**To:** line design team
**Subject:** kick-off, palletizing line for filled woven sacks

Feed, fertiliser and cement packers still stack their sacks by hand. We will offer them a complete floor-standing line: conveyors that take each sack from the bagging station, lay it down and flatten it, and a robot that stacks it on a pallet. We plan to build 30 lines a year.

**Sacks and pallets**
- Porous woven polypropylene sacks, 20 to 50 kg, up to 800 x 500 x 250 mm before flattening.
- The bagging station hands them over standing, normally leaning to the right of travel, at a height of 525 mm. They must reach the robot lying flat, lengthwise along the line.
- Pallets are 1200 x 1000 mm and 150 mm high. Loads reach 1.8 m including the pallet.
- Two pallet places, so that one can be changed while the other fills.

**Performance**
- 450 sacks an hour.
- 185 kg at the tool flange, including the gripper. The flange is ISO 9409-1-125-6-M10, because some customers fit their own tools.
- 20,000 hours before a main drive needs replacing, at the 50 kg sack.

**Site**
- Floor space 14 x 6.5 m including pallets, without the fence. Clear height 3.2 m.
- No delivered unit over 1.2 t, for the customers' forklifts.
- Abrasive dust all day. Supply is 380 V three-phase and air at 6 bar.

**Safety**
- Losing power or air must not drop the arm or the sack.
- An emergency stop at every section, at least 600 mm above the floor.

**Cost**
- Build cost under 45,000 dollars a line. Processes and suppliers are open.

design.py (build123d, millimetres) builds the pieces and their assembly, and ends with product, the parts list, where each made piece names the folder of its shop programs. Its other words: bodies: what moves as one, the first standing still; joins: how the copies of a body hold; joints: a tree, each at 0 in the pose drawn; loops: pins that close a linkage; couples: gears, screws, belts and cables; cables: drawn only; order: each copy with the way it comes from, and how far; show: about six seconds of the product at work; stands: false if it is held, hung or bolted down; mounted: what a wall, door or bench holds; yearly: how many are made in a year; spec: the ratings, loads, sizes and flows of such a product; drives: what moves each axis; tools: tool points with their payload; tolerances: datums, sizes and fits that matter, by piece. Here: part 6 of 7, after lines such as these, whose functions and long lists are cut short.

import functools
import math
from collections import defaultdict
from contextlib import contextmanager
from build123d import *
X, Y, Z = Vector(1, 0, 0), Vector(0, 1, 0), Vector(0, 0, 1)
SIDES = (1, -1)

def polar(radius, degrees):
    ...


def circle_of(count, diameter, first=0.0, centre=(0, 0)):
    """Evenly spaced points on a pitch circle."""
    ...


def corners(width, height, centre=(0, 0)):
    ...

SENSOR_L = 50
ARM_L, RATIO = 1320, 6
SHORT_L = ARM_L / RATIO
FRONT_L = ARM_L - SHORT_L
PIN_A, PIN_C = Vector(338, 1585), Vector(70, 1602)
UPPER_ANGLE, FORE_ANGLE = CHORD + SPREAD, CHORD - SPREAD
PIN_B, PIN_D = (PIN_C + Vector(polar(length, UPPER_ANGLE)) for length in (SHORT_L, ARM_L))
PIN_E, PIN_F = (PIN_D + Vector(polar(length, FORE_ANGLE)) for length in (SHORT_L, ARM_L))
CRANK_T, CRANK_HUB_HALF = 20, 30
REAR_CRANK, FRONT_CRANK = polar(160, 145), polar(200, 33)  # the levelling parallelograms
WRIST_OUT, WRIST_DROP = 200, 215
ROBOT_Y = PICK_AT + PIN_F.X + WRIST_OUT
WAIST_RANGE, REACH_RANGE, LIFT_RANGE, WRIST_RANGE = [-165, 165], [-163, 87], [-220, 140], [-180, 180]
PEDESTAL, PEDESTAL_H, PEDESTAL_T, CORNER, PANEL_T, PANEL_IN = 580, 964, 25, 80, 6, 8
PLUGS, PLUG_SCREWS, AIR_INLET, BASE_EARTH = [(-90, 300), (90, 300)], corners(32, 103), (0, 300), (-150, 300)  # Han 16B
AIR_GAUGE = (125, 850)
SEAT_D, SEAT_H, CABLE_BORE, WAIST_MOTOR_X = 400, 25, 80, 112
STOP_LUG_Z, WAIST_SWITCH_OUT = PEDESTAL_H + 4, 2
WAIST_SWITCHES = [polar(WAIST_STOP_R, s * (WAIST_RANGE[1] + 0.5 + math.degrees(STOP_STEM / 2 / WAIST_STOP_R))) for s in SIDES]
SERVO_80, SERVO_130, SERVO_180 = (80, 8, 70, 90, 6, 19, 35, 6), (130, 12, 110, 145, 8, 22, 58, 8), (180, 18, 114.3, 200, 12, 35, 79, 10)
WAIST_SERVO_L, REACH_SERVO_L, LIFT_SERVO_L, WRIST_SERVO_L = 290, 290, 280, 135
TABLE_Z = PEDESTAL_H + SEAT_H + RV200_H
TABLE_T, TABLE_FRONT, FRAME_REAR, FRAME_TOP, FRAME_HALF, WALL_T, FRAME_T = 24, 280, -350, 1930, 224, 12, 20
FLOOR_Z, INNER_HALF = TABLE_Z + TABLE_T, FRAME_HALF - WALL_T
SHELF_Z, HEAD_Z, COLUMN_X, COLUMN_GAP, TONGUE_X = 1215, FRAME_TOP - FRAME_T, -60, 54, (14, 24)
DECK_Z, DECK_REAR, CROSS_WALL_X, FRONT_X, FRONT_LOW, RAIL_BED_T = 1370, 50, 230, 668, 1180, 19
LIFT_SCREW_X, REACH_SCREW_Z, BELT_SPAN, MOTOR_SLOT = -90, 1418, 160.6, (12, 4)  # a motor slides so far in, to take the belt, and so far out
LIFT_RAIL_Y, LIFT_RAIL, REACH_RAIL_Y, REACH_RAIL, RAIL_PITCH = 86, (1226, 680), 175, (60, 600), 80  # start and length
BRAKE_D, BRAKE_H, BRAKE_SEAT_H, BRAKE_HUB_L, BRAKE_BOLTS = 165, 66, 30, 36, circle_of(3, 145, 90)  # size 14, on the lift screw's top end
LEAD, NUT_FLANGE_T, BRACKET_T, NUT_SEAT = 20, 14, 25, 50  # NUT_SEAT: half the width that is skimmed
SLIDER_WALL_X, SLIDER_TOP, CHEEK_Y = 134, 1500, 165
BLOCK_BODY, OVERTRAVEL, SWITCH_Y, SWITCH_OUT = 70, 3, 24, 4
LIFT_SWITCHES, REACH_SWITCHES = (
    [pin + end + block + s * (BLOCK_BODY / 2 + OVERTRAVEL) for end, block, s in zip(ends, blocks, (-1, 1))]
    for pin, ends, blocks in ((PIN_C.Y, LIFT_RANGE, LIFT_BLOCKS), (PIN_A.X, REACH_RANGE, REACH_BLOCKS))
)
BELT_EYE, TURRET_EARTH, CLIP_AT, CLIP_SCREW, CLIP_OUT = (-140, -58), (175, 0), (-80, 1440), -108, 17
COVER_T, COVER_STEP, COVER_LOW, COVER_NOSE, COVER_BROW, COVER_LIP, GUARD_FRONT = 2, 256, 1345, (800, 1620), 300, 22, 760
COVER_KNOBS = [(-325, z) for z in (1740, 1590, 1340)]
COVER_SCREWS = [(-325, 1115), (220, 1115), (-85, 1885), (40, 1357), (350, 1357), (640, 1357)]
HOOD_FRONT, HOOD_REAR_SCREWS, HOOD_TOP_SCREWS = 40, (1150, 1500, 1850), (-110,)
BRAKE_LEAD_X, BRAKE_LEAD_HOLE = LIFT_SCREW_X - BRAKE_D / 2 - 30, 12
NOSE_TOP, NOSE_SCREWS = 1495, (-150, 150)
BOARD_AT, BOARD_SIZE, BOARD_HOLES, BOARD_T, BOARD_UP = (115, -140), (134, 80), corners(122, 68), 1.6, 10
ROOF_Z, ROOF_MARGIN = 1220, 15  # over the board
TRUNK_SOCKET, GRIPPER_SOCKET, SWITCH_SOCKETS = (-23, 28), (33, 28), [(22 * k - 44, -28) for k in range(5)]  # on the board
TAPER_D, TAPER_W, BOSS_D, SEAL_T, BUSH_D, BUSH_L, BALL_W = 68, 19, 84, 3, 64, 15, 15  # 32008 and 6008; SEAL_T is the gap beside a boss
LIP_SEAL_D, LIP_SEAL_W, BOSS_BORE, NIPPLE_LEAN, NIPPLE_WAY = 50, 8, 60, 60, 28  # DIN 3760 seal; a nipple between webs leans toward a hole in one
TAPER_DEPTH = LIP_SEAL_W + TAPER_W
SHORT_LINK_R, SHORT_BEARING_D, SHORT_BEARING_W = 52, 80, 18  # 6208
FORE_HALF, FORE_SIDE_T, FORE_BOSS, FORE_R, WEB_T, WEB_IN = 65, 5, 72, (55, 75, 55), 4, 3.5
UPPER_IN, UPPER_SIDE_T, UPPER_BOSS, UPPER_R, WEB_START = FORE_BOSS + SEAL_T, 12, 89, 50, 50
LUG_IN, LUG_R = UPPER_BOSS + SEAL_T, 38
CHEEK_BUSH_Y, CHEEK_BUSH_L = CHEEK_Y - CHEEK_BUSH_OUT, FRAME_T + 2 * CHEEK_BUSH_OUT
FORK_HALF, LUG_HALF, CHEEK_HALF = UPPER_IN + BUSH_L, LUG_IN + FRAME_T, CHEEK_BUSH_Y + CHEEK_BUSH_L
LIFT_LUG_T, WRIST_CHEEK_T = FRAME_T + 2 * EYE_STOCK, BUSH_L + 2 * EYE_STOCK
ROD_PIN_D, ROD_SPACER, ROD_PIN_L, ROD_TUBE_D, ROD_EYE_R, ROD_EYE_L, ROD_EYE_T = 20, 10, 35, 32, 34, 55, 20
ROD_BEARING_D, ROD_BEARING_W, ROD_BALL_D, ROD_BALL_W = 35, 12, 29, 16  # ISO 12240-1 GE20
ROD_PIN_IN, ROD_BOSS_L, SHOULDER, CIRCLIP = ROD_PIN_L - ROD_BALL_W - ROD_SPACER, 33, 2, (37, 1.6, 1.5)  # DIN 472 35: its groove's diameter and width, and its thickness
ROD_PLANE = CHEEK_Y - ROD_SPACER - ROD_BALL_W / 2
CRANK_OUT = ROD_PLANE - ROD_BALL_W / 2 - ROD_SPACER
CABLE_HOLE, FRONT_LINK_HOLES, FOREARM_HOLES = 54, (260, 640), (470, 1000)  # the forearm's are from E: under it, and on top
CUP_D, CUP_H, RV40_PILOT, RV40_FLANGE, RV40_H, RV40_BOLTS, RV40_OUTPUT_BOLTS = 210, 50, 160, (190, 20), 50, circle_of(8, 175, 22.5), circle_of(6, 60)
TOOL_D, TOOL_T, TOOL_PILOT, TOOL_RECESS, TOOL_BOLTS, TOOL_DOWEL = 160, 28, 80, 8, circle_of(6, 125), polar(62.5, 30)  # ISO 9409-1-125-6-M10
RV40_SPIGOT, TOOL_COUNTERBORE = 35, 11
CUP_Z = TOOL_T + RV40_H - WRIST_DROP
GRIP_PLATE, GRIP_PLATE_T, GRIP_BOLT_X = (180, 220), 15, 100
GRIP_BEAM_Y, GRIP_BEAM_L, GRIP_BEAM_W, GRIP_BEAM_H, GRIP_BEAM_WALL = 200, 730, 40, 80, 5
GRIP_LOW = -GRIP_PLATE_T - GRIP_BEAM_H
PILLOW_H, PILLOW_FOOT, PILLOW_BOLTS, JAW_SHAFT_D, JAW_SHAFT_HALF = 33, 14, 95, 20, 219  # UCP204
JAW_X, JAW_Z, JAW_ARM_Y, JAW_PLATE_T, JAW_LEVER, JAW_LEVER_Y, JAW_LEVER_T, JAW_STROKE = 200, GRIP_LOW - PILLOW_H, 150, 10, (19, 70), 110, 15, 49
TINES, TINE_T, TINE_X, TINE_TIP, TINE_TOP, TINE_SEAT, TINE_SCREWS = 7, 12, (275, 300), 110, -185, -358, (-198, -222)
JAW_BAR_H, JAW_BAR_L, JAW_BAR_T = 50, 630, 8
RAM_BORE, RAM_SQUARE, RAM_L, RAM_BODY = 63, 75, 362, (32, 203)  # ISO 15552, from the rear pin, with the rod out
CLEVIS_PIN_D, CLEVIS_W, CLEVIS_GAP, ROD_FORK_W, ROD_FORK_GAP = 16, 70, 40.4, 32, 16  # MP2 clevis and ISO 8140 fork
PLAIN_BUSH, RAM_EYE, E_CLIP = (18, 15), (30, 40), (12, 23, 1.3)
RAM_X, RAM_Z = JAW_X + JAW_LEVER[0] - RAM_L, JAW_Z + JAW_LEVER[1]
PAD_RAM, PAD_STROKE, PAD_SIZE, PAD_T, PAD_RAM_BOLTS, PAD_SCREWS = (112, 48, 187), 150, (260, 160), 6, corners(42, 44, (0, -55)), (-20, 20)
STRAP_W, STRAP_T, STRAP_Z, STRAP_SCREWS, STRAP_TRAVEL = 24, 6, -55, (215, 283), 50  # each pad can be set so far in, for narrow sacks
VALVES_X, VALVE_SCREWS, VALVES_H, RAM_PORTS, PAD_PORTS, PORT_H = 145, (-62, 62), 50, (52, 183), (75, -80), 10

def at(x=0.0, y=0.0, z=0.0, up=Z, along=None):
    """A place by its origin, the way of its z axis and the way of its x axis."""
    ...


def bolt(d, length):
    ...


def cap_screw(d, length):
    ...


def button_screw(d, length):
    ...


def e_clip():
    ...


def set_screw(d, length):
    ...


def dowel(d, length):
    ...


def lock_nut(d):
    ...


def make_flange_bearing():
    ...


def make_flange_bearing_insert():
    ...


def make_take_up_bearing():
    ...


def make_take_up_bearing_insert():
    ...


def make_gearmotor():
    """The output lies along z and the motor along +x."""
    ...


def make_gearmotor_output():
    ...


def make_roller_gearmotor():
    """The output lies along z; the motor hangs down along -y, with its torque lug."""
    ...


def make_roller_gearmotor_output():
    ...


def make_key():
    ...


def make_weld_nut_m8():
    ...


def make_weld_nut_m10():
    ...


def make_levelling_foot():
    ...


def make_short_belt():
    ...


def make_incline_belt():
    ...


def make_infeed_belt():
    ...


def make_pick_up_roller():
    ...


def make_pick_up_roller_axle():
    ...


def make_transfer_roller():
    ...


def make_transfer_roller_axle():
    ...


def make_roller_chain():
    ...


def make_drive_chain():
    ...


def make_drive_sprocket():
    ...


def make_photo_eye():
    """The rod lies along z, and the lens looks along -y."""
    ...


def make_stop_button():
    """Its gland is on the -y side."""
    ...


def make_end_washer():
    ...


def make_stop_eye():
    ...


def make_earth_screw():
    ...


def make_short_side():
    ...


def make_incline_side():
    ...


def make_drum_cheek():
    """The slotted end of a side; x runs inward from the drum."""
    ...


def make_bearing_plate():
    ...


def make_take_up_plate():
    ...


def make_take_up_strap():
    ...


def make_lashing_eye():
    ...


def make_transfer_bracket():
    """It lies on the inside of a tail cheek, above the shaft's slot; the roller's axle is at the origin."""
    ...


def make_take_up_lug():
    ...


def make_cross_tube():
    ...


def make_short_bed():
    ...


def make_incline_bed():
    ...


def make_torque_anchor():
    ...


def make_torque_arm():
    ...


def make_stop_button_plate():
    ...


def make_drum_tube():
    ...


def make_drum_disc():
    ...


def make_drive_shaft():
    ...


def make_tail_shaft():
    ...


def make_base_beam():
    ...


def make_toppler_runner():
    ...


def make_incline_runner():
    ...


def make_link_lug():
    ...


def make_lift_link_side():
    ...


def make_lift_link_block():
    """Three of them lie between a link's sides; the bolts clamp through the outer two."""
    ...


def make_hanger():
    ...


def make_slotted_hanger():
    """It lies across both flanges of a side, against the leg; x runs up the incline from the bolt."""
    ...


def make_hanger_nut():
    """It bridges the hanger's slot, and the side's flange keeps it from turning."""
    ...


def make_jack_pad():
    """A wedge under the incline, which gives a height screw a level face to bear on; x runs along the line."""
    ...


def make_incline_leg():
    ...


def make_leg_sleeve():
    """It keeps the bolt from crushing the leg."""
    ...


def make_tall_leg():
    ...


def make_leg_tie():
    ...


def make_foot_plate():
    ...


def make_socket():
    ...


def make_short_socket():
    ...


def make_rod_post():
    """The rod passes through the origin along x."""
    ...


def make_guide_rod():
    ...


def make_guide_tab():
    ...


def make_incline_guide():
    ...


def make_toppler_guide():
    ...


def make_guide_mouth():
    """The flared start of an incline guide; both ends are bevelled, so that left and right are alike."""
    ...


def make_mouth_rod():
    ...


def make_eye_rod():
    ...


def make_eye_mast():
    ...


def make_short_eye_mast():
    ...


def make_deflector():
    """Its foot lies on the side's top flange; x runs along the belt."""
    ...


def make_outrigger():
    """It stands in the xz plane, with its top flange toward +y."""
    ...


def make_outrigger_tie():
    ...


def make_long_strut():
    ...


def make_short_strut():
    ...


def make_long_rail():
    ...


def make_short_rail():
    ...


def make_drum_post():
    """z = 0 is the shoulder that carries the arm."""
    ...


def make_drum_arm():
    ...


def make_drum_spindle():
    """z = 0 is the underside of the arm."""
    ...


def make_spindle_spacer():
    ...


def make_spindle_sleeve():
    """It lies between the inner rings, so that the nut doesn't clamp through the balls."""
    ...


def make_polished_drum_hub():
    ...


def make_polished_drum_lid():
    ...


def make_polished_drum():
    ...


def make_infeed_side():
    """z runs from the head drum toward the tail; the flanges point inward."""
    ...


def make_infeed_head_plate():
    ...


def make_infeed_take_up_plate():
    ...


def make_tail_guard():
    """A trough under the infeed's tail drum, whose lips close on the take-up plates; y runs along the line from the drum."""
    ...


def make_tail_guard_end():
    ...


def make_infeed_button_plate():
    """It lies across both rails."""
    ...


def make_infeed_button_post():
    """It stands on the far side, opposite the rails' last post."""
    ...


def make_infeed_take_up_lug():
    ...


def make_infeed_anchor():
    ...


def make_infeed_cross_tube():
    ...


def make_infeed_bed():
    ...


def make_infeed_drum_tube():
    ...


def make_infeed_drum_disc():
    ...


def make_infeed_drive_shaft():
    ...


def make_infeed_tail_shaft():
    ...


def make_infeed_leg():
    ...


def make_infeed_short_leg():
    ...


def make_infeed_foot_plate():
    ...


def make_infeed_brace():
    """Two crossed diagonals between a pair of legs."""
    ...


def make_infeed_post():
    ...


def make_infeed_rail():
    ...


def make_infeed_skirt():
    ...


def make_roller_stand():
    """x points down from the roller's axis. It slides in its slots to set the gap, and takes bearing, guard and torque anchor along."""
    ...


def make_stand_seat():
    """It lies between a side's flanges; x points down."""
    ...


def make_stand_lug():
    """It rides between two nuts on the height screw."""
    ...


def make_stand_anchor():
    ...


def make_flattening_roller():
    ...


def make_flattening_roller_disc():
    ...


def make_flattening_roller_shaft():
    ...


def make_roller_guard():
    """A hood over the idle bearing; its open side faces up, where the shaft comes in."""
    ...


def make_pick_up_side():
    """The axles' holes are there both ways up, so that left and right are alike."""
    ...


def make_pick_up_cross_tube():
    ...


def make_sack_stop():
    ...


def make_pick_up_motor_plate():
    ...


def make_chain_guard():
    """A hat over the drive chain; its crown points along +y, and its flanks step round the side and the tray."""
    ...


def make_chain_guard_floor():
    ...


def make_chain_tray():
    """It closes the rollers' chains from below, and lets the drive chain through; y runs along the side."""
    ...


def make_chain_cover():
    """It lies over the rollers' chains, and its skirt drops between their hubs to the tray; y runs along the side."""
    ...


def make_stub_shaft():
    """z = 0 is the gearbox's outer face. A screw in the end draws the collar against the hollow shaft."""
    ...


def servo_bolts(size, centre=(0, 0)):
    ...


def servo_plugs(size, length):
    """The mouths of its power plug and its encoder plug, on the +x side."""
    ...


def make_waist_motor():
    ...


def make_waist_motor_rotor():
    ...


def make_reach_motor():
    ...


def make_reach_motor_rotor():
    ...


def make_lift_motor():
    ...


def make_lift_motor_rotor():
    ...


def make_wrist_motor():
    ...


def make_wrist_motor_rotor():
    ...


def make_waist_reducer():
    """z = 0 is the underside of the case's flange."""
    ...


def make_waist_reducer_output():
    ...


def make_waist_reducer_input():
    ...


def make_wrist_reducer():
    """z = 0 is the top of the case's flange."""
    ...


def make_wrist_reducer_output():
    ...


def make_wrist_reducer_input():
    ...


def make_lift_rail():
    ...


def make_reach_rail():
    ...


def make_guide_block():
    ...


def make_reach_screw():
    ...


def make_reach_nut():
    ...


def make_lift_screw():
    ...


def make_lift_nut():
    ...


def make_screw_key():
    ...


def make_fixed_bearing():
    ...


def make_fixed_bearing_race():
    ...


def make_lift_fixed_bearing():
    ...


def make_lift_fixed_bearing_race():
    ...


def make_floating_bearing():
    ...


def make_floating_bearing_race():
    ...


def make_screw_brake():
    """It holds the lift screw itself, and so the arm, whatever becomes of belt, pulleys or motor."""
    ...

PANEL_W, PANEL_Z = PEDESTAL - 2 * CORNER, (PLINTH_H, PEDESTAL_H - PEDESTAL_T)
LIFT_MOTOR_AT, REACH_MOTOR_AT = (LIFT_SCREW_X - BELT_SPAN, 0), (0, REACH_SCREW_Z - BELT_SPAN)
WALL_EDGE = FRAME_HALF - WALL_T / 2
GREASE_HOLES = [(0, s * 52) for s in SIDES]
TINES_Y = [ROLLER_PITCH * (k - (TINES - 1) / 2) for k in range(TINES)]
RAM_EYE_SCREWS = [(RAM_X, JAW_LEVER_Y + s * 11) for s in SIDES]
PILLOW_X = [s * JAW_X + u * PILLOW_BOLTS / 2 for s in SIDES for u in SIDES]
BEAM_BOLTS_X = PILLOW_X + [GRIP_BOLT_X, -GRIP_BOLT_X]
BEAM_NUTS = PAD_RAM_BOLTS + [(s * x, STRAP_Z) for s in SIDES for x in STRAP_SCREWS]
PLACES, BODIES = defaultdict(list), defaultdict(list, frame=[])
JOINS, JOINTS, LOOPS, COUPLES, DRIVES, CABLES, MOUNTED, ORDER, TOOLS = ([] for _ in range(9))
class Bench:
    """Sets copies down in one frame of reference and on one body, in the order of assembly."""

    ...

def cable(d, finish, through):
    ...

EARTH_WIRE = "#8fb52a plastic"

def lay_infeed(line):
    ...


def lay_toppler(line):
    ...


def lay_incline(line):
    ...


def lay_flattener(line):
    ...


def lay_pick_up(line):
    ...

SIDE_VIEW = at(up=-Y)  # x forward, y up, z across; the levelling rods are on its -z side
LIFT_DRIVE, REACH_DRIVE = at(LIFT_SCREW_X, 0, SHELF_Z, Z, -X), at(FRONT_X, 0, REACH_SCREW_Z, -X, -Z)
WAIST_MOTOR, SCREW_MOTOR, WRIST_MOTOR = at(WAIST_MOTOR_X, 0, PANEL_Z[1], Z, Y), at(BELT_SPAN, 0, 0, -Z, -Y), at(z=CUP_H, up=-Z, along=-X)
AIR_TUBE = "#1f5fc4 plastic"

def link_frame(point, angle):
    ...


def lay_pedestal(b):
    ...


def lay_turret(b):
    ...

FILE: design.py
def fit_tapers(b, half, boss, pin_body):
    """b: the middle of a boss. A pair of tapered roller bearings on their spacer, the rings and lip seals that close them, and the grease nipple."""
    cup_z = half - LIP_SEAL_W
    for s in (-1, 1):
        if s > 0:
            b.put("Forearm cone spacer" if half == FORE_BOSS else "Upper cone spacer", Pos(0, 0, TAPER_DEPTH - half), body=pin_body)
        cup, _ = b.unit(("Taper cup", "Taper cone"), at(z=s * cup_z, up=Z * s), (None, pin_body), Z * s, 60)
        JOINS.append([cup, boss, "press"])
        b.put("Lip seal", at(z=s * half, up=Z * s), Z * s, 60, press=boss)
        b.put("Seal ring", at(z=s * cup_z, up=Z * s), Z * s, 60, pin_body)
    b.fasten("Grease nipple", [(0, 0)], BOSS_D / 2, X)


def fit_shims(b, point, half, way, body):
    """One inside each face of a fork; they slide in between its faces and the link's rings."""
    b.step([b.copy("Shim", at(point.X, point.Y, s * half, -Z * s), body) for s in SIDES], way, 90)


def fit_pin(b, name, point, head, tail, body):
    b.put(name, Pos(point.X, point.Y, -head), -Z, head + tail + 30, body)
    b.put("Locknut", Pos(point.X, point.Y, tail), Z, 40, body)


def fit_grommets(b, places):
    for x in places:
        b.put("Grommet", Pos(x, 0, 0), Z, 30)


def upper_web(s):
    return at(0, s * (UPPER_R - WEB_IN - WEB_T), 0, Y * s)


def weld_upper_arm(b, side_name, length, bosses, webs):
    """webs: (piece, side of the link, holes for cables); bosses: (x, the way of its nipple, the body of the pin)."""
    first = b.put(side_name, Pos(0, 0, -UPPER_IN - UPPER_SIDE_T))
    strips = [b.put(name, upper_web(s), weld=first) for name, s, _ in webs]
    sides = {-1: first, 1: b.put(side_name, Pos(0, 0, UPPER_IN), weld=strips)}
    seats = [b.on(link_frame((x, 0), lean)) for x, lean, _ in bosses]
    tubes = [seat.put("Upper arm boss", weld=list(sides.values())) for seat in seats]
    for s in SIDES:
        b.put("Pin bush", at(length, 0, s * UPPER_IN, Z * s), Z * s, weld=sides[s])
    for seat, tube, (*_, pin_body) in zip(seats, tubes, bosses):
        fit_tapers(seat, UPPER_BOSS, tube, pin_body)
    for _, s, cable_holes in webs:
        fit_grommets(b.on(upper_web(s)), cable_holes)


def forearm_web(s, length, tip_r, run):
    """The place of a web on the side s of the forearm, from E toward the wrist (run 1) or the elbow (run -1)."""
    slope = math.degrees(math.asin((FORE_R[1] - tip_r) / length))
    along, out = polar(1, -slope), polar(1, 90 - slope)
    normal = Vector(run * out[0], s * out[1])
    return at(*(normal * (FORE_R[1] - WEB_IN - WEB_T)), normal, Vector(run * along[0], s * along[1]))


def weld_forearm(b):
    inner = FORE_HALF - FORE_SIDE_T
    first = b.put("Forearm side", Pos(0, 0, -FORE_HALF))
    long_webs = {s: forearm_web(s, FRONT_L, FORE_R[2], 1) for s in SIDES}
    strips = [b.put(name, long_webs[s], weld=first) for name, s in (("Forearm top", 1), ("Forearm bottom", -1))]
    strips += [b.put("Forearm tail web", forearm_web(s, SHORT_L, FORE_R[0], -1), weld=first) for s in SIDES]
    sides = [first, b.put("Forearm side", Pos(0, 0, inner), weld=strips)]
    seats = [b.on(link_frame((x, 0), lean)) for x, lean in ((-SHORT_L, 180), (0, NIPPLE_LEAN), (FRONT_L, 0))]
    tubes = [seat.put("Forearm boss", weld=sides) for seat in seats]
    for seat, tube, pin_body in zip(seats, tubes, ("rear arm", "front link", "wrist")):
        fit_tapers(seat, FORE_BOSS, tube, pin_body)
    for s, x in zip((-1, 1), FOREARM_HOLES):
        fit_grommets(b.on(long_webs[s]), [x])


def fit_levelling_rod(side, body, start, angle, way, pin_bodies):
    """Each eye stands off a spacer: from the reach slider's cheek inward, from the bell crank and the wrist outward. Gives the calls that screw its two pins in."""
    rod = side.on(link_frame(start, angle) * Pos(0, 0, -ROD_PLANE), body)
    half = ROD_BALL_W / 2
    ends = [(x, pin_body, Z if pin_body == "reach slider" else -Z) for x, pin_body in zip((0, FRONT_L), pin_bodies)]
    with rod.aside(body, way, 300) as g:
        tube = g.put("Levelling rod", at(up=X))
        eyes = [g.put("Rod eye", at(x, 0, -ROD_EYE_T / 2, Z, X * s), -X * s, weld=tube) for x, s in ((0, 1), (FRONT_L, -1))]
        for eye, (x, pin_body, off) in zip(eyes, ends):
            outer, _ = g.unit(("Rod bearing", "Rod bearing ball"), Pos(x, 0, 0), (None, pin_body))
            JOINS.append([outer, eye, "press"])
            g.put("Circlip", Pos(x, 0, ROD_BEARING_W / 2), travel=20, snap=eye)
            g.put("Rod spacer", at(x, 0, -off.Z * (half + ROD_SPACER), off), -off, body=pin_body)
    return [functools.partial(rod.put, "Rod pin", at(x, 0, off.Z * (half - ROD_PIN_L), off), off, 65, pin_body) for x, pin_body, off in ends]


def build_wrist(b):
    """b: the wrist pin at the origin, x forward and z up."""
    axis = b.on(Pos(WRIST_OUT, 0, CUP_Z))
    cup = axis.put("Wrist housing")
    cheeks = {s: b.put("Wrist cheek", at(0, s * (UPPER_IN + BUSH_L / 2) + WRIST_CHEEK_T / 2, 0, -Y), weld=cup) for s in SIDES}
    b.put("Wrist horn", at(FRONT_CRANK[0], -FORK_HALF, FRONT_CRANK[1], Y), Y, 250, weld=list(cheeks.values()))
    parts = axis.unit(("Wrist reducer", "Wrist reducer output", "Wrist reducer input"), Location(), (None, "gripper", "wrist rotor"), -Z)
    axis.fasten(cap_screw(8, 35), RV40_BOLTS, -RV40_FLANGE[1], -Z)
    motor = axis.unit(("Wrist motor", "Wrist motor rotor"), WRIST_MOTOR, (None, "wrist rotor"), [Z * 39, X * 200])
    axis.fasten(cap_screw(6, 16), servo_bolts(SERVO_80), CUP_H + SERVO_80[1], travel=150, then=[X * 200])
    axis.fasten("Grease plug", GREASE_HOLES, CUP_H)
    flange = axis.on(Pos(0, 0, -RV40_H - TOOL_T) * Rot(0, 0, 90), "gripper")
    tool = flange.put("Tool flange", way=-Z)
    flange.fasten(cap_screw(10, 25), RV40_OUTPUT_BOLTS, TOOL_RECESS + TOOL_COUNTERBORE, -Z)
    flange.put(dowel(10, 24), Pos(*TOOL_DOWEL, -12), -Z, press=tool)
    axis.joint("wrist", "hinge", "wrist", "gripper", (0, 0, 0), Z, range=WRIST_RANGE)
    axis.joint("wrist rotor", "hinge", "wrist", "wrist rotor", (0, 0, 0), Z)
    COUPLES.append({"follows": "wrist rotor", "drive": "wrist", "ratio": 81, "between": [parts[2], parts[1]], "unit": True})
    DRIVES.append({"joint": "wrist", "by": motor, "rated": 155, "peak": 300, "speed": 220})
    TOOLS.append({"on": tool, "at": flange.point(0, 0, 0), "payload_kg": 143})
    return flange


def lay_arm(b):
    side = b.on(SIDE_VIEW)
    pivot = lambda name, on, moves, point: side.joint(name, "hinge", on, moves, (point.X, point.Y, 0), Z)
    closes = lambda first, second, point: LOOPS.append({"between": [first, second], "at": side.point(point.X, point.Y, 0), "axis": side.way(Z)})
    rear_crank, front_crank, up_arm = Vector(REAR_CRANK), Vector(FRONT_CRANK), Vector(polar(1, UPPER_ANGLE))
    pin_to_slider, pin_to_crank = fit_levelling_rod(side, "rear rod", PIN_A + rear_crank, UPPER_ANGLE, X, ("reach slider", "bell crank"))
    pin_to_slider()
    with side.on(link_frame(PIN_C, UPPER_ANGLE), "rear arm").aside("rear arm", X, 300) as g:
        webs = [("Rear arm back", 1, ()), ("Rear arm web", -1, ())]
        weld_upper_arm(g, "Rear arm side", ARM_L, ((0, 180, "lift slider"), (SHORT_L, -NIPPLE_LEAN, "short link")), webs)
    fit_shims(side, PIN_C, LUG_IN, X, "lift slider")
    fit_pin(side, "Lug pin", PIN_C, LUG_HALF, LUG_HALF, "lift slider")
    with side.on(link_frame(PIN_A, UPPER_ANGLE), "front link").aside("front link", X, 300) as g:
        weld_upper_arm(g, "Front link side", FRONT_L, ((0, 180, "reach slider"),), [("Front link face", -1, FRONT_LINK_HOLES), ("Front link back", 1, ())])
    short = side.on(link_frame(PIN_B, FORE_ANGLE), "short link")
    for s in SIDES:
        with short.aside(f"short link {'left' if s > 0 else 'right'}", Vector(polar(1, -FORE_ANGLE)), 600) as g:
            link = g.put("Short link", at(0, 0, s * LUG_HALF, -Z * s))
            outer, _ = g.unit(("Short link bearing", "Short link bearing race"), at(SHORT_L, 0, s * LUG_IN, Z * s), (None, "reach slider"), -Z * s)
            JOINS.append([outer, link, "press"])
            g.put("Slider spacer", at(SHORT_L, 0, s * (LUG_IN + SHORT_BEARING_W), Z * s), Z * s, body="reach slider")
    fit_shims(side, PIN_B, LUG_IN, up_arm, "short link")
    fit_pin(side, "Lug pin", PIN_B, LUG_HALF, LUG_HALF, "short link")
    for half in (LUG_IN, CHEEK_BUSH_Y):
        fit_shims(side, PIN_A, half, X, "reach slider")
    fit_pin(side, "Slider pin", PIN_A, CHEEK_HALF, CHEEK_HALF, "reach slider")
    with side.on(link_frame(PIN_E, FORE_ANGLE), "forearm").aside("forearm", Vector(polar(1, UPPER_ANGLE - FORE_ANGLE))) as g:
        weld_forearm(g)
    fit_shims(side, PIN_D, UPPER_IN, up_arm, "rear arm")
    fit_shims(side, PIN_E, UPPER_IN, up_arm, "front link")
    fit_pin(side, "Fork pin", PIN_D, FORK_HALF, FORK_HALF, "rear arm")
    with side.on(Pos(PIN_E.X, PIN_E.Y, -CRANK_OUT), "bell crank").aside("bell crank", X) as g:
        crank = g.put("Bell crank")
        for tip in (REAR_CRANK, FRONT_CRANK):
            g.put("Rod boss", at(*tip, ROD_BOSS_L, -Z), weld=crank)
        hub = g.put("Crank hub", weld=crank)
        for z, spacer_name in ((-CRANK_HUB_HALF, "Race spacer"), (CRANK_HUB_HALF - BALL_W, "Crank spacer")):
            outer, _ = g.unit(("Link bearing", "Link bearing race"), Pos(0, 0, z), (None, "front link"), Z if z > 0 else -Z)
            JOINS.append([outer, hub, "press"])
            g.put(spacer_name, Pos(0, 0, z + BALL_W), body="front link")
    fit_pin(side, "Crank pin", PIN_E, CRANK_OUT + CRANK_HUB_HALF, FORK_HALF, "front link")
    pin_to_crank()
    with b.on(Pos(PIN_F.X, 0, PIN_F.Y), "wrist").aside("wrist", X) as g:
        flange = build_wrist(g)
    fit_shims(side, PIN_F, UPPER_IN, -X, "wrist")
    fit_pin(side, "Fork pin", PIN_F, FORK_HALF, FORK_HALF, "wrist")
    for screw_in in fit_levelling_rod(side, "front rod", PIN_E + front_crank, FORE_ANGLE, Y, ("bell crank", "wrist")):
        screw_in()

    pivot("rear arm pivot", "lift slider", "rear arm", PIN_C)
    pivot("front link pivot", "reach slider", "front link", PIN_A)
    pivot("short link pivot", "reach slider", "short link", PIN_A)
    pivot("elbow", "front link", "forearm", PIN_E)
    pivot("bell crank pivot", "front link", "bell crank", PIN_E)
    pivot("wrist pivot", "forearm", "wrist", PIN_F)
    pivot("rear rod pivot", "reach slider", "rear rod", PIN_A + rear_crank)
    pivot("front rod pivot", "bell crank", "front rod", PIN_E + front_crank)
    closes("short link", "rear arm", PIN_B)
    closes("rear arm", "forearm", PIN_D)
    closes("rear rod", "bell crank", PIN_E + rear_crank)
    closes("front rod", "wrist", PIN_F + front_crank)
    return Bench(flange.frame, "gripper", b.steps)


def fit_clevis_pin(b, name, x, grip, body):
    """Across the jaw cylinder's axis, with its head inward."""
    b.put(name, at(x, JAW_LEVER_Y - grip / 2, RAM_Z, Y), -Y, grip + 10, body)
    b.put(e_clip(), at(x, JAW_LEVER_Y + grip / 2 + 0.25, RAM_Z, Y, Z), -Z, 30, body)


def fit_jaw_cylinder(b, k):
    """The cylinder of the jaw on the +x side of b."""
    barrel_body, rod_body = f"jaw {k} cylinder", f"jaw {k} rod"
    with b.aside(barrel_body, -Z, 200) as g:
        eye = g.put("Cylinder eye", Pos(RAM_X, JAW_LEVER_Y, RAM_Z))
        for s in SIDES:
            g.put("Plain bush", at(RAM_X, JAW_LEVER_Y + s * (RAM_EYE[1] / 2 - PLAIN_BUSH[1]), RAM_Z, Y * s), Y * s, 30, press=eye)
        ram = g.unit(("Jaw cylinder", "Jaw cylinder rod"), at(RAM_X, JAW_LEVER_Y, RAM_Z, -Y), (barrel_body, rod_body), X)
        fit_clevis_pin(g, "Clevis pin", RAM_X, CLEVIS_W, barrel_body)
    b.fasten(cap_screw(8, 30), RAM_EYE_SCREWS, 0)
    b.joint(f"{barrel_body} pivot", "hinge", "gripper", barrel_body, (RAM_X, JAW_LEVER_Y, RAM_Z), -Y)
    b.joint(f"open {k}", "slide", barrel_body, rod_body, (RAM_X + RAM_BODY[1], JAW_LEVER_Y, RAM_Z), -X, range=[0, JAW_STROKE])
    DRIVES.append({"joint": f"open {k}", "by": ram, "rated": 1560, "peak": 1870, "speed": 150})


def fit_jaw(b, k):
    """The jaw on the +x side of b, with its bearings and side pad."""
    jaw, rod_body, pin_x = f"jaw {k}", f"jaw {k} rod", RAM_X + RAM_L
    upright = lambda x, y, z, thick: at(x, y + thick / 2, z, -Y)
    with b.aside(jaw, -Z) as g:
        j = g.on(body=jaw)
        shaft = j.put("Jaw shaft", at(JAW_X, 0, JAW_Z, Y))
        lever = j.put("Jaw lever", upright(JAW_X, JAW_LEVER_Y, JAW_Z, JAW_LEVER_T), Y, weld=shaft)
        arms = [j.put("Jaw arm", upright(JAW_X, s * JAW_ARM_Y, JAW_Z, JAW_PLATE_T), Y * s, weld=shaft) for s in SIDES]
        j.put("Jaw bar", at(TINE_X[1], 0, 0, X), X, weld=arms)
        j.put("Plain bush", upright(pin_x, JAW_LEVER_Y, RAM_Z, PLAIN_BUSH[1]), Y, 30, press=lever)
        for s in SIDES:
            g.unit(("Pillow block", "Pillow block insert"), at(JAW_X, s * GRIP_BEAM_Y, JAW_Z, Y * s, -X * s), (None, jaw), Y * s)
            j.fasten(set_screw(6, 6), [(JAW_X, s * (GRIP_BEAM_Y - 17))], JAW_Z - JAW_SHAFT_D / 2 - 6, -Z)
    feet = [(x, s * GRIP_BEAM_Y) for x in PILLOW_X[:2] for s in SIDES]
    b.fasten(cap_screw(10, 110), feet, GRIP_LOW - PILLOW_FOOT, -Z)
    b.fasten(lock_nut(10), feet, -GRIP_PLATE_T)
    fit_clevis_pin(b, "Rod fork pin", pin_x, ROD_FORK_W, rod_body)
    b.joint(jaw, "hinge", "gripper", jaw, (JAW_X, 0, JAW_Z), -Y)
    LOOPS.append({"between": [rod_body, jaw], "at": b.point(pin_x, JAW_LEVER_Y, RAM_Z), "axis": b.way(Y)})
    outer = GRIP_BEAM_Y + GRIP_BEAM_W / 2
    with b.aside(f"side pad {k}", [-X * STRAP_TRAVEL, -Z * 300]) as g:
        sheet = g.put("Side pad")
        for s in SIDES:
            g.put("Side pad strap", upright(0, s * (outer + STRAP_T / 2), 0, STRAP_T), X, weld=sheet)
    for s in SIDES:
        b.fasten(cap_screw(6, 20), [(x, STRAP_Z) for x in STRAP_SCREWS], s * (outer + STRAP_T), Y * s)
    b.step([b.copy("Tine", upright(0, y, 0, TINE_T), jaw) for y in TINES_Y], -Z, 250)
    b.fasten(cap_screw(6, 20), [(y, z) for y in TINES_Y for z in TINE_SCREWS], TINE_X[1] + JAW_BAR_T, X, jaw)


def fit_top_pad(b, k):
    """The pad on the +y side of b."""
    body, y, slide_z = f"pad {k}", GRIP_BEAM_Y + GRIP_BEAM_W / 2 + PAD_RAM[1] / 2, GRIP_LOW - 13
    ram = b.unit(("Pad cylinder", "Pad cylinder slide"), Pos(0, y, 0), (None, body), Y)
    b.fasten(cap_screw(6, 65), PAD_RAM_BOLTS, y + PAD_RAM[1] / 2, Y)
    b.put("Top pad", Pos(0, y, slide_z - PAD_T), -Z, 50, body)
    b.fasten(button_screw(8, 16), [(x, y) for x in PAD_SCREWS], slide_z - PAD_T, -Z, body)
    b.joint(f"press {k}", "slide", "gripper", body, (0, y, GRIP_LOW), -Z, range=[0, PAD_STROKE])
    DRIVES.append({"joint": f"press {k}", "by": ram, "rated": 360, "peak": 480, "speed": 300})


def lay_gripper(flange):
    with flange.aside("gripper", -Z, 100) as b:
        halves = [b.on(Rot(0, 0, 180 * k)) for k in range(2)]
        base = b.put("Gripper plate", Pos(0, 0, -GRIP_PLATE_T))
        for k, half in enumerate(halves, 1):
            with half.aside(f"beam {k}", -Z, 200) as g:
                beam = g.put("Gripper beam", at(0, GRIP_BEAM_Y, GRIP_LOW + GRIP_BEAM_H / 2, X))
                g.step([g.copy("Rivet nut", at(x, GRIP_BEAM_Y + GRIP_BEAM_W / 2, z, Y), crimp=beam) for x, z in BEAM_NUTS], Y, 30)
                g.fasten("Beam sleeve", [(x, GRIP_BEAM_Y) for x in BEAM_BOLTS_X], GRIP_LOW + GRIP_BEAM_WALL, travel=100)
        bolts = corners(2 * GRIP_BOLT_X, 2 * GRIP_BEAM_Y)
        b.fasten(bolt(10, 110), bolts, GRIP_LOW, -Z)
        b.fasten(lock_nut(10), bolts, 0)
        for fit in (fit_jaw_cylinder, fit_jaw, fit_top_pad):
            for k, half in enumerate(halves, 1):
                fit(half, k)
        b.put("Centring plug", press=base)
        b.put("Valve manifold", Pos(VALVES_X, 0, 0))
        b.fasten(cap_screw(6, 35), [(VALVES_X, y) for y in VALVE_SCREWS], 22)
    flange.fasten(cap_screw(10, 35), TOOL_BOLTS, -GRIP_PLATE_T, -Z)


def fit_covers(b):
    b.put("Belt guard", way=X)
    b.fasten(button_screw(6, 12), [(FRONT_X + FRAME_T / 2, y) for y in NOSE_SCREWS], NOSE_TOP + COVER_T)
    for s, name in zip(SIDES, ("Right cover", "Left cover")):
        b.put(name, at(0, s * FRAME_HALF, 0, -Y), Y * s)
        b.fasten("Cover knob", COVER_KNOBS, s * (FRAME_HALF + COVER_T), Y * s)
        b.fasten(button_screw(6, 12), COVER_SCREWS, s * (FRAME_HALF + COVER_T), Y * s)
    b.put("Hood")
    b.fasten(button_screw(6, 12), [(s * WALL_EDGE, z) for s in SIDES for z in HOOD_REAR_SCREWS], FRAME_REAR - COVER_T, -X)
    b.fasten(button_screw(6, 12), [(x, s * WALL_EDGE) for s in SIDES for x in HOOD_TOP_SCREWS], FRAME_TOP + COVER_T)
    b.put("Lead grommet", Pos(BRAKE_LEAD_X, 0, FRAME_TOP), travel=30)


def lay_robot(line):
    with line.on(Pos(0, ROBOT_Y, 0) * Rot(0, 0, -90)).aside("robot", travel=1500) as b:
        turret = b.on(body="turret")
        lay_pedestal(b)
        lay_turret(turret)
        flange = lay_arm(turret)
        lay_gripper(flange)
        fit_covers(turret)
    lay_cables(b, flange)


def arm_route(b, u, v):
    """From the turning frame in a rolling loop to the reach slider, up through the front link, in a hanging loop across to the forearm, and out at its tip. (u, v): the place in the bundle."""
    turret, side = b.on(body="turret"), b.on(SIDE_VIEW)
    face = side.on(link_frame(PIN_A, UPPER_ANGLE) * upper_web(-1), "front link")
    under, top = (side.on(link_frame(PIN_E, FORE_ANGLE) * forearm_web(s, FRONT_L, FORE_R[2], 1), "forearm") for s in (-1, 1))
    (low, high), (inlet, outlet), deep = FRONT_LINK_HOLES, FOREARM_HOLES, -UPPER_R + WEB_IN + WEB_T
    clip_x, (clip_y, clip_z) = PIN_A.X + SLIDER_WALL_X + BRACKET_T + CLIP_OUT + u, CLIP_AT
    route = turret.lead((130, v - 30, 1190 + u, X), (300, v - 100, 1200 + u, X))
    route += b.lead((560 - u, v - 100, 1265, Z), (clip_x, clip_y + v, 1365, Z), (clip_x, clip_y + v, clip_z + 15, Z), (clip_x + 36, v - 30, 1515 - u, X + Z * 0.4), body="reach slider")
    route += face.lead((low + u, -v, 12, -Z), (low + 60, -v, deep + u, X), (high - 60, -v, deep + u, X), (high - u, -v, 20, Z))
    route += b.lead((1020, v + 90, 1800 + u, X), body="front link")
    route += under.lead((inlet + u, -v, 20, -Z), (inlet + 70, -v, u - 55, X), (outlet - 70, -v, u - 50, X))
    return route + top.lead((outlet - u, v, 20, Z))

def lay_cables(b, flange):
    turret, wrist = b.on(body="turret"), b.on(Pos(PIN_F.X, 0, PIN_F.Y), "wrist")
    panel = PANEL_IN + PANEL_T - PEDESTAL / 2
    power, signal = ([(panel + 22, -u, v + 16 * k - 24, X) for k in range(4)] for u, v in PLUGS)
    lanes = circle_of(8, 46, 22.5) + [(0, 0)]
    plugs = lambda bench, servo, length: [bench.lead((*p, -X)) for p in servo_plugs(servo, length)]
    terminal = lambda p: turret.lead((BOARD_AT[0] + p[0], BOARD_AT[1] + p[1], FLOOR_Z + BOARD_UP + BOARD_T + 8, -Z))

    def through_waist(start, lane):
        """From the base's panel, in a free length that takes the twist, up the reducer's hollow."""
        u, v = lanes[lane]
        return b.lead(start, (u - 50, 2 * v, 560, Z), (u, v, PANEL_Z[1] - 30, Z)) + turret.lead((u + 8, v, TABLE_Z + 15, Z))

    waist_plugs = plugs(b.on(WAIST_MOTOR), SERVO_130, WAIST_SERVO_L)
    lift_plugs = plugs(turret.on(LIFT_DRIVE * SCREW_MOTOR), SERVO_180, LIFT_SERVO_L)
    reach_plugs = plugs(turret.on(REACH_DRIVE * SCREW_MOTOR), SERVO_130, REACH_SERVO_L)
    wrist_plugs = plugs(wrist.on(Pos(WRIST_OUT, 0, CUP_Z) * WRIST_MOTOR), SERVO_80, WRIST_SERVO_L)
    for k, (pins, d, finish) in enumerate(((power, 12, "orange rubber"), (signal, 8, "green rubber"))):
        cable(d, finish, b.lead(pins[0], (20, 170, 420 + 20 * k, X + Z), (WAIST_MOTOR_X, 175 - 25 * k, 620, Z)) + waist_plugs[k])
        under_shelf = [(24 - 14 * k, 85, 1135, Y), (-90, 160 - 20 * k, 1135, -X), (LIFT_MOTOR_AT[0] + 20 * k - 10, 160 - 12 * k, SHELF_Z, Z), (LIFT_MOTOR_AT[0] + 30 * k, 170, SHELF_Z + 110 + 85 * k, Z)]
        cable(d, finish, through_waist(pins[1], 1 + k) + turret.lead(*under_shelf) + lift_plugs[k])
        under_deck = [(110, 35 - 20 * k, 1160, X), (290, 140 - 20 * k, 1200, X), (450 - 100 * k, 165 - 20 * k, 1245, X)]
        cable(d, finish, through_waist(pins[2], 7 * k) + turret.lead(*under_deck) + reach_plugs[k])
        over_tip = wrist.lead((85 + 14 * k, 12 * k - 6, 85, -Z))
        cable(8, "grey rubber", through_waist(pins[3], 3 + k) + arm_route(b, 6, 12 * k - 6) + over_tip + wrist_plugs[k])
    cable(10, "grey rubber", through_waist((*signal[3][:2], signal[3][2] + 14, X), 6) + turret.lead((50, -60, 1165, X - Y)) + terminal(TRUNK_SOCKET))

    over_hood = [(LIFT_SCREW_X - BRAKE_D / 2, 0, FRAME_TOP + 60, -X), (BRAKE_LEAD_X, 0, FRAME_TOP + 10, -Z), (BRAKE_LEAD_X, 0, HEAD_Z - 10, -Z)]
    cable(6, "black rubber", turret.lead(*over_hood, (-205, 20, 1800, -Z), (-225, 165, 1500, -Z)) + lift_plugs[0])
    for k, (x, y) in enumerate(WAIST_SWITCHES):
        cable(4, "black rubber", b.lead((x, y, PEDESTAL_H + WAIST_SWITCH_OUT - SENSOR_L, -Z), (x + 40, 10 * k - 110, 450, -Z), (*signal[0][:2], signal[0][2] - 9 - 5 * k, -X)))

    base_earth = (panel + PANEL_T + 6, -BASE_EARTH[0], BASE_EARTH[1])
    cable(4, EARTH_WIRE, b.lead((*power[0][:2], power[0][2] - 11, X), (panel + 55, 125, 280, Y), (*base_earth, -X)))
    cable(4, EARTH_WIRE, through_waist((*base_earth, X), 8) + turret.lead((90, 0, 1135, X), (*TURRET_EARTH, FLOOR_Z + 6, -Z)))
    tail, lift_y, reach_y = SENSOR_L - SWITCH_OUT, -LIFT_RAIL_Y - SWITCH_Y, SWITCH_Y - REACH_RAIL_Y
    through_shelf = lambda v: [(LIFT_MOTOR_AT[0], v - 150, SHELF_Z, -Z), (-170, v - 180, 1140, X), (30, v - 185, 1150, X)]
    switch_routes = [
        [(COLUMN_X - tail, lift_y, LIFT_SWITCHES[0], -X), (-200, -145, LIFT_SWITCHES[0], -X), *through_shelf(0)],
        [(COLUMN_X - tail, lift_y, LIFT_SWITCHES[1], -X), (-190, -150, 1760, -Z), *through_shelf(-8)],
        [(REACH_SWITCHES[0], reach_y, DECK_Z - tail, -Z), (70, -155, 1275, -X), (12, -160, ROOF_Z, -Z), (65, -166, 1175, X)],
        [(REACH_SWITCHES[1], reach_y, DECK_Z - tail, -Z), (520, -170, 1255, -X), (CROSS_WALL_X - 10, -135, 1200, -X)],
        [(*BELT_EYE, SHELF_Z + SENSOR_L - FRAME_T - 2, Z), (-146, -100, SHELF_Z + 50, -Y), (-205, -135, SHELF_Z + 45, -X), *through_shelf(8)],
    ]
    for route, socket_at in zip(switch_routes, SWITCH_SOCKETS):
        cable(4, "black rubber", turret.lead(*route) + terminal(socket_at))

    # The air supply and the valves' cable loop round the wrist, with the length for half a turn each way.
    loop = lambda v: wrist.lead((120, 15 - v, 66, X), (235, 30 - v, 66, X), (275 + v, 150, 135, Y), (WRIST_OUT + v, 365 - v, 0, -Z))
    from_board = [[body, point, [-c for c in way]] for body, point, way in terminal(GRIPPER_SOCKET)]
    cable(7, "grey rubber", from_board + arm_route(b, -6, -6)[1:] + loop(14) + flange.lead((VALVES_X + 25, 20, 12, -X)))
    inlet = (panel + 20, -AIR_INLET[0], AIR_INLET[1], X)
    cable(4, AIR_TUBE, b.lead(inlet, (-120, 20, 240, X), (150, 190, 260, X + Z), (215, 195, 700, Z), (-panel - 16, *AIR_GAUGE, X)))
    cable(10, AIR_TUBE, through_waist(inlet, 5) + arm_route(b, -6, 6) + loop(0) + flange.lead((VALVES_X + 25, -20, 12, -X)))
    for k, s in enumerate(SIDES, 1):
        half, port_y = flange.on(Rot(0, 0, 180 * (k - 1))), GRIP_BEAM_Y + GRIP_BEAM_W / 2 + PAD_RAM[1] / 2
        sensor_input = lambda x: flange.lead((VALVES_X + x, s * 70, 11, -Y * s))
        jaw_reed = half.lead((RAM_X + 120, JAW_LEVER_Y + 12, RAM_Z + RAM_SQUARE / 2, Z), body=f"jaw {k} cylinder")
        cable(3, "black rubber", jaw_reed + flange.lead((80, s * 125, 28, X)) + sensor_input(-14))
        cable(3, "black rubber", half.lead((0, port_y - PAD_RAM[1] / 2, 60, -Y)) + flange.lead((130, s * 150, 45, X - Y * s)) + sensor_input(14))
        for n in range(2):
            valve_port = lambda x: flange.lead((VALVES_X + x, s * (40 - 24 * n), VALVES_H, Z))
            to_jaw = flange.lead((115, s * (135 - 14 * n), 95, Y * s - X * 2)) + half.lead((RAM_X + RAM_PORTS[n], JAW_LEVER_Y, RAM_Z + RAM_SQUARE / 2 + PORT_H, -Z), body=f"jaw {k} cylinder")
            cable(8, AIR_TUBE, valve_port(-12) + to_jaw)
            over_beam = flange.lead((150 if s > 0 else 40, s * (170 + 14 * n), 122, Y * s - X * (s < 0) * 2)) + half.lead((125 + 14 * n, port_y, 100 - 10 * n, -Z))
            down = half.lead((139, port_y, PAD_PORTS[1] + 55, -Z)) * n
            cable(6, AIR_TUBE, valve_port(12) + over_beam + down + half.lead((PAD_RAM[0] / 2 + PORT_H, port_y, PAD_PORTS[n], -X)))


LINE = Bench()
for lay in (lay_toppler, lay_infeed, lay_incline, lay_flattener, lay_pick_up, lay_robot):
    lay(LINE)


PRESSED = 110  # the pads meet a flattened sack


def palletizing_cycle():
    """Press the sack, lift it, swing it over the pallet, drop it, and come back for the next; the belts run on."""
    beats = [  # seconds, waist and wrist, reach, lift, jaws, pads
        (0.5, 0, 0, 0, 0, PRESSED),
        (0.7, 0, 0, -90, 0, PRESSED),
        (1.2, 90, -60, -90, 0, PRESSED),
        (0.9, 90, -60, 110, 0, PRESSED),
        (0.5, 90, -60, 110, JAW_STROKE, 0),
        (0.9, 90, -60, -90, JAW_STROKE, 0),
        (1.2, 0, 0, -90, JAW_STROKE, 0),
        (0.7, 0, 0, 0, JAW_STROKE, 0),
        (0.5, 0, 0, 0, 0, 0),
    ]
    show, clock = [], 0
    for seconds, turn, reach, lift, jaws, pads in beats:
        clock += seconds
        belts = {drive["joint"]: round(drive["speed"] * clock) for drive in DRIVES if drive["joint"].endswith(("belt", "roller"))}
        robot = {"waist": turn, "wrist": turn, "reach": reach, "lift": lift, "open 1": jaws, "open 2": jaws, "press 1": pads, "press 2": pads}
        show.append({"move": {**robot, **belts}, "seconds": seconds})
    show[-2]["move"]["pick-up rollers"] = 240
    return show


if __name__ == "__main__":
    assembly = Compound(
        children=[
            *[place * make_flange_bearing() for place in PLACES["Flange bearing"]],  # Flange bearing
            *[place * make_flange_bearing_insert() for place in PLACES["Flange bearing insert"]],  # Flange bearing insert
            *[place * make_take_up_bearing() for place in PLACES["Take-up bearing"]],  # Take-up bearing
            *[place * make_take_up_bearing_insert() for place in PLACES["Take-up bearing insert"]],  # Take-up bearing insert
            *[place * make_gearmotor() for place in PLACES["Gearmotor"]],  # Gearmotor
            *[place * make_gearmotor_output() for place in PLACES["Gearmotor output"]],  # Gearmotor output
            *[place * make_roller_gearmotor() for place in PLACES["Roller gearmotor"]],  # Roller gearmotor
            *[place * make_roller_gearmotor_output() for place in PLACES["Roller gearmotor output"]],  # Roller gearmotor output
            *[place * make_key() for place in PLACES["Key"]],  # Key
            *[place * make_weld_nut_m8() for place in PLACES["Weld nut M8"]],  # Weld nut M8
            *[place * make_weld_nut_m10() for place in PLACES["Weld nut M10"]],  # Weld nut M10
            *[place * make_levelling_foot() for place in PLACES["Levelling foot"]],  # Levelling foot
            *[place * make_short_belt() for place in PLACES["Short belt"]],  # Short belt
            *[place * make_incline_belt() for place in PLACES["Incline belt"]],  # Incline belt
            *[place * make_infeed_belt() for place in PLACES["Infeed belt"]],  # Infeed belt
            *[place * make_pick_up_roller() for place in PLACES["Pick-up roller"]],  # Pick-up roller
            *[place * make_pick_up_roller_axle() for place in PLACES["Pick-up roller axle"]],  # Pick-up roller axle
            *[place * make_transfer_roller() for place in PLACES["Transfer roller"]],  # Transfer roller
            *[place * make_transfer_roller_axle() for place in PLACES["Transfer roller axle"]],  # Transfer roller axle
            *[place * make_roller_chain() for place in PLACES["Roller chain"]],  # Roller chain
            *[place * make_drive_chain() for place in PLACES["Drive chain"]],  # Drive chain
            *[place * make_drive_sprocket() for place in PLACES["Drive sprocket"]],  # Drive sprocket
            *[place * make_photo_eye() for place in PLACES["Photo-eye"]],
            *[place * make_stop_button() for place in PLACES["Stop button"]],  # Stop button
            *[place * make_end_washer() for place in PLACES["End washer"]],  # End washer
            *[place * make_stop_eye() for place in PLACES["Stop eye"]],  # Stop eye
            *[place * make_earth_screw() for place in PLACES["Earth screw"]],  # Earth screw
            *[place * make_short_side() for place in PLACES["Short side"]],  # Short side
            *[place * make_incline_side() for place in PLACES["Incline side"]],  # Incline side
            *[place * make_drum_cheek() for place in PLACES["Drum cheek"]],  # Drum cheek
            *[place * make_bearing_plate() for place in PLACES["Bearing plate"]],  # Bearing plate
            *[place * make_take_up_plate() for place in PLACES["Take-up plate"]],  # Take-up plate
            *[place * make_take_up_strap() for place in PLACES["Take-up strap"]],  # Take-up strap
            *[place * make_lashing_eye() for place in PLACES["Lashing eye"]],  # Lashing eye
            *[place * make_transfer_bracket() for place in PLACES["Transfer bracket"]],  # Transfer bracket
            *[place * make_take_up_lug() for place in PLACES["Take-up lug"]],  # Take-up lug
            *[place * make_cross_tube() for place in PLACES["Cross tube"]],  # Cross tube
            *[place * make_short_bed() for place in PLACES["Short bed"]],  # Short bed
            *[place * make_incline_bed() for place in PLACES["Incline bed"]],  # Incline bed
            *[place * make_torque_anchor() for place in PLACES["Torque anchor"]],  # Torque anchor
            *[place * make_torque_arm() for place in PLACES["Torque arm"]],  # Torque arm
            *[place * make_stop_button_plate() for place in PLACES["Stop button plate"]],  # Stop button plate
            *[place * make_drum_tube() for place in PLACES["Drum tube"]],  # Drum tube
            *[place * make_drum_disc() for place in PLACES["Drum disc"]],  # Drum disc
            *[place * make_drive_shaft() for place in PLACES["Drive shaft"]],  # Drive shaft
            *[place * make_tail_shaft() for place in PLACES["Tail shaft"]],  # Tail shaft
            *[place * make_base_beam() for place in PLACES["Base beam"]],  # Base beam
            *[place * make_toppler_runner() for place in PLACES["Toppler runner"]],  # Toppler runner
            *[place * make_incline_runner() for place in PLACES["Incline runner"]],  # Incline runner
            *[place * make_link_lug() for place in PLACES["Link lug"]],  # Link lug
            *[place * make_lift_link_side() for place in PLACES["Lift link side"]],  # Lift link side
            *[place * make_lift_link_block() for place in PLACES["Lift link block"]],  # Lift link block
            *[place * make_hanger() for place in PLACES["Hanger"]],  # Hanger
            *[place * make_slotted_hanger() for place in PLACES["Slotted hanger"]],  # Slotted hanger
            *[place * make_hanger_nut() for place in PLACES["Hanger nut"]],  # Hanger nut
            *[place * make_jack_pad() for place in PLACES["Jack pad"]],  # Jack pad
            *[place * make_incline_leg() for place in PLACES["Incline leg"]],  # Incline leg
            *[place * make_leg_sleeve() for place in PLACES["Leg sleeve"]],  # Leg sleeve
            *[place * make_tall_leg() for place in PLACES["Tall leg"]],  # Tall leg
            *[place * make_leg_tie() for place in PLACES["Leg tie"]],  # Leg tie
            *[place * make_foot_plate() for place in PLACES["Foot plate"]],  # Foot plate
            *[place * make_socket() for place in PLACES["Socket"]],  # Socket
            *[place * make_short_socket() for place in PLACES["Short socket"]],  # Short socket
            *[place * make_rod_post() for place in PLACES["Rod post"]],  # Rod post
            *[place * make_guide_rod() for place in PLACES["Guide rod"]],  # Guide rod
            *[place * make_guide_tab() for place in PLACES["Guide tab"]],  # Guide tab
            *[place * make_incline_guide() for place in PLACES["Incline guide"]],  # Incline guide
            *[place * make_toppler_guide() for place in PLACES["Toppler guide"]],  # Toppler guide
            *[place * make_guide_mouth() for place in PLACES["Guide mouth"]],  # Guide mouth
            *[place * make_mouth_rod() for place in PLACES["Mouth rod"]],  # Mouth rod
            *[place * make_eye_rod() for place in PLACES["Eye rod"]],  # Eye rod
            *[place * make_eye_mast() for place in PLACES["Eye mast"]],  # Eye mast
            *[place * make_short_eye_mast() for place in PLACES["Short eye mast"]],  # Short eye mast
            *[place * make_deflector() for place in PLACES["Deflector"]],  # Deflector
            *[place * make_outrigger() for place in PLACES["Outrigger"]],  # Outrigger
            *[place * make_outrigger_tie() for place in PLACES["Outrigger tie"]],  # Outrigger tie
            *[place * make_long_strut() for place in PLACES["Long strut"]],  # Long strut
            *[place * make_short_strut() for place in PLACES["Short strut"]],  # Short strut
            *[place * make_long_rail() for place in PLACES["Long rail"]],  # Long rail
            *[place * make_short_rail() for place in PLACES["Short rail"]],  # Short rail
            *[place * make_drum_post() for place in PLACES["Drum post"]],  # Drum post
            *[place * make_drum_arm() for place in PLACES["Drum arm"]],  # Drum arm
            *[place * make_drum_spindle() for place in PLACES["Drum spindle"]],  # Drum spindle
            *[place * make_spindle_spacer() for place in PLACES["Spindle spacer"]],  # Spindle spacer
            *[place * make_spindle_sleeve() for place in PLACES["Spindle sleeve"]],  # Spindle sleeve
            *[place * make_polished_drum_hub() for place in PLACES["Polished drum hub"]],  # Polished drum hub
            *[place * make_polished_drum_lid() for place in PLACES["Polished drum lid"]],  # Polished drum lid
            *[place * make_polished_drum() for place in PLACES["Polished drum"]],  # Polished drum
            *[place * make_infeed_side() for place in PLACES["Infeed side"]],  # Infeed side
            *[place * make_infeed_head_plate() for place in PLACES["Infeed head plate"]],  # Infeed head plate
            *[place * make_infeed_take_up_plate() for place in PLACES["Infeed take-up plate"]],  # Infeed take-up plate
            *[place * make_tail_guard() for place in PLACES["Tail guard"]],  # Tail guard
            *[place * make_tail_guard_end() for place in PLACES["Tail guard end"]],  # Tail guard end
            *[place * make_infeed_button_plate() for place in PLACES["Infeed button plate"]],  # Infeed button plate
            *[place * make_infeed_button_post() for place in PLACES["Infeed button post"]],  # Infeed button post
            *[place * make_infeed_take_up_lug() for place in PLACES["Infeed take-up lug"]],  # Infeed take-up lug
            *[place * make_infeed_anchor() for place in PLACES["Infeed anchor"]],  # Infeed anchor
            *[place * make_infeed_cross_tube() for place in PLACES["Infeed cross tube"]],  # Infeed cross tube
            *[place * make_infeed_bed() for place in PLACES["Infeed bed"]],  # Infeed bed
            *[place * make_infeed_drum_tube() for place in PLACES["Infeed drum tube"]],  # Infeed drum tube
            *[place * make_infeed_drum_disc() for place in PLACES["Infeed drum disc"]],  # Infeed drum disc
            *[place * make_infeed_drive_shaft() for place in PLACES["Infeed drive shaft"]],  # Infeed drive shaft
            *[place * make_infeed_tail_shaft() for place in PLACES["Infeed tail shaft"]],  # Infeed tail shaft
            *[place * make_infeed_leg() for place in PLACES["Infeed leg"]],  # Infeed leg
            *[place * make_infeed_short_leg() for place in PLACES["Infeed short leg"]],  # Infeed short leg
            *[place * make_infeed_foot_plate() for place in PLACES["Infeed foot plate"]],  # Infeed foot plate
            *[place * make_infeed_brace() for place in PLACES["Infeed brace"]],  # Infeed brace
            *[place * make_infeed_post() for place in PLACES["Infeed post"]],  # Infeed post
            *[place * make_infeed_rail() for place in PLACES["Infeed rail"]],  # Infeed rail
            *[place * make_infeed_skirt() for place in PLACES["Infeed skirt"]],  # Infeed skirt
            *[place * make_roller_stand() for place in PLACES["Roller stand"]],  # Roller stand
            *[place * make_stand_seat() for place in PLACES["Stand seat"]],  # Stand seat
            *[place * make_stand_lug() for place in PLACES["Stand lug"]],  # Stand lug
            *[place * make_stand_anchor() for place in PLACES["Stand anchor"]],  # Stand anchor
            *[place * make_flattening_roller() for place in PLACES["Flattening roller"]],  # Flattening roller
            *[place * make_flattening_roller_disc() for place in PLACES["Flattening roller disc"]],  # Flattening roller disc
            *[place * make_flattening_roller_shaft() for place in PLACES["Flattening roller shaft"]],  # Flattening roller shaft
            *[place * make_roller_guard() for place in PLACES["Roller guard"]],  # Roller guard
            *[place * make_pick_up_side() for place in PLACES["Pick-up side"]],  # Pick-up side
            *[place * make_pick_up_cross_tube() for place in PLACES["Pick-up cross tube"]],  # Pick-up cross tube
            *[place * make_sack_stop() for place in PLACES["Sack stop"]],  # Sack stop
            *[place * make_pick_up_motor_plate() for place in PLACES["Pick-up motor plate"]],  # Pick-up motor plate
            *[place * make_chain_guard() for place in PLACES["Chain guard"]],  # Chain guard
            *[place * make_chain_guard_floor() for place in PLACES["Chain guard floor"]],  # Chain guard floor
            *[place * make_chain_tray() for place in PLACES["Chain tray"]],  # Chain tray
            *[place * make_chain_cover() for place in PLACES["Chain cover"]],  # Chain cover
            *[place * make_stub_shaft() for place in PLACES["Stub shaft"]],  # Stub shaft
            *[place * make_waist_motor() for place in PLACES["Waist motor"]],  # Waist motor
            *[place * make_waist_motor_rotor() for place in PLACES["Waist motor rotor"]],  # Waist motor rotor
            *[place * make_reach_motor() for place in PLACES["Reach motor"]],  # Reach motor
            *[place * make_reach_motor_rotor() for place in PLACES["Reach motor rotor"]],  # Reach motor rotor
            *[place * make_lift_motor() for place in PLACES["Lift motor"]],  # Lift motor
            *[place * make_lift_motor_rotor() for place in PLACES["Lift motor rotor"]],  # Lift motor rotor
            *[place * make_wrist_motor() for place in PLACES["Wrist motor"]],  # Wrist motor
            *[place * make_wrist_motor_rotor() for place in PLACES["Wrist motor rotor"]],  # Wrist motor rotor
            *[place * make_waist_reducer() for place in PLACES["Waist reducer"]],  # Waist reducer
            *[place * make_waist_reducer_output() for place in PLACES["Waist reducer output"]],  # Waist reducer output
            *[place * make_waist_reducer_input() for place in PLACES["Waist reducer input"]],  # Waist reducer input
            *[place * make_wrist_reducer() for place in PLACES["Wrist reducer"]],  # Wrist reducer
            *[place * make_wrist_reducer_output() for place in PLACES["Wrist reducer output"]],  # Wrist reducer output
            *[place * make_wrist_reducer_input() for place in PLACES["Wrist reducer input"]],  # Wrist reducer input
            *[place * make_lift_rail() for place in PLACES["Lift rail"]],  # Lift rail
            *[place * make_reach_rail() for place in PLACES["Reach rail"]],  # Reach rail
            *[place * make_guide_block() for place in PLACES["Guide block"]],  # Guide block
            *[place * make_reach_screw() for place in PLACES["Reach screw"]],  # Reach screw
            *[place * make_reach_nut() for place in PLACES["Reach nut"]],  # Reach nut
            *[place * make_lift_screw() for place in PLACES["Lift screw"]],  # Lift screw
            *[place * make_lift_nut() for place in PLACES["Lift nut"]],  # Lift nut
            *[place * make_screw_key() for place in PLACES["Screw key"]],  # Screw key
            *[place * make_fixed_bearing() for place in PLACES["Fixed bearing"]],  # Fixed bearing
            *[place * make_fixed_bearing_race() for place in PLACES["Fixed bearing race"]],  # Fixed bearing race
            *[place * make_lift_fixed_bearing() for place in PLACES["Lift fixed bearing"]],  # Lift fixed bearing
            *[place * make_lift_fixed_bearing_race() for place in PLACES["Lift fixed bearing race"]],  # Lift fixed bearing race
            *[place * make_floating_bearing() for place in PLACES["Floating bearing"]],  # Floating bearing
            *[place * make_floating_bearing_race() for place in PLACES["Floating bearing race"]],  # Floating bearing race
            *[place * make_screw_brake() for place in PLACES["Screw brake"]],  # Screw brake
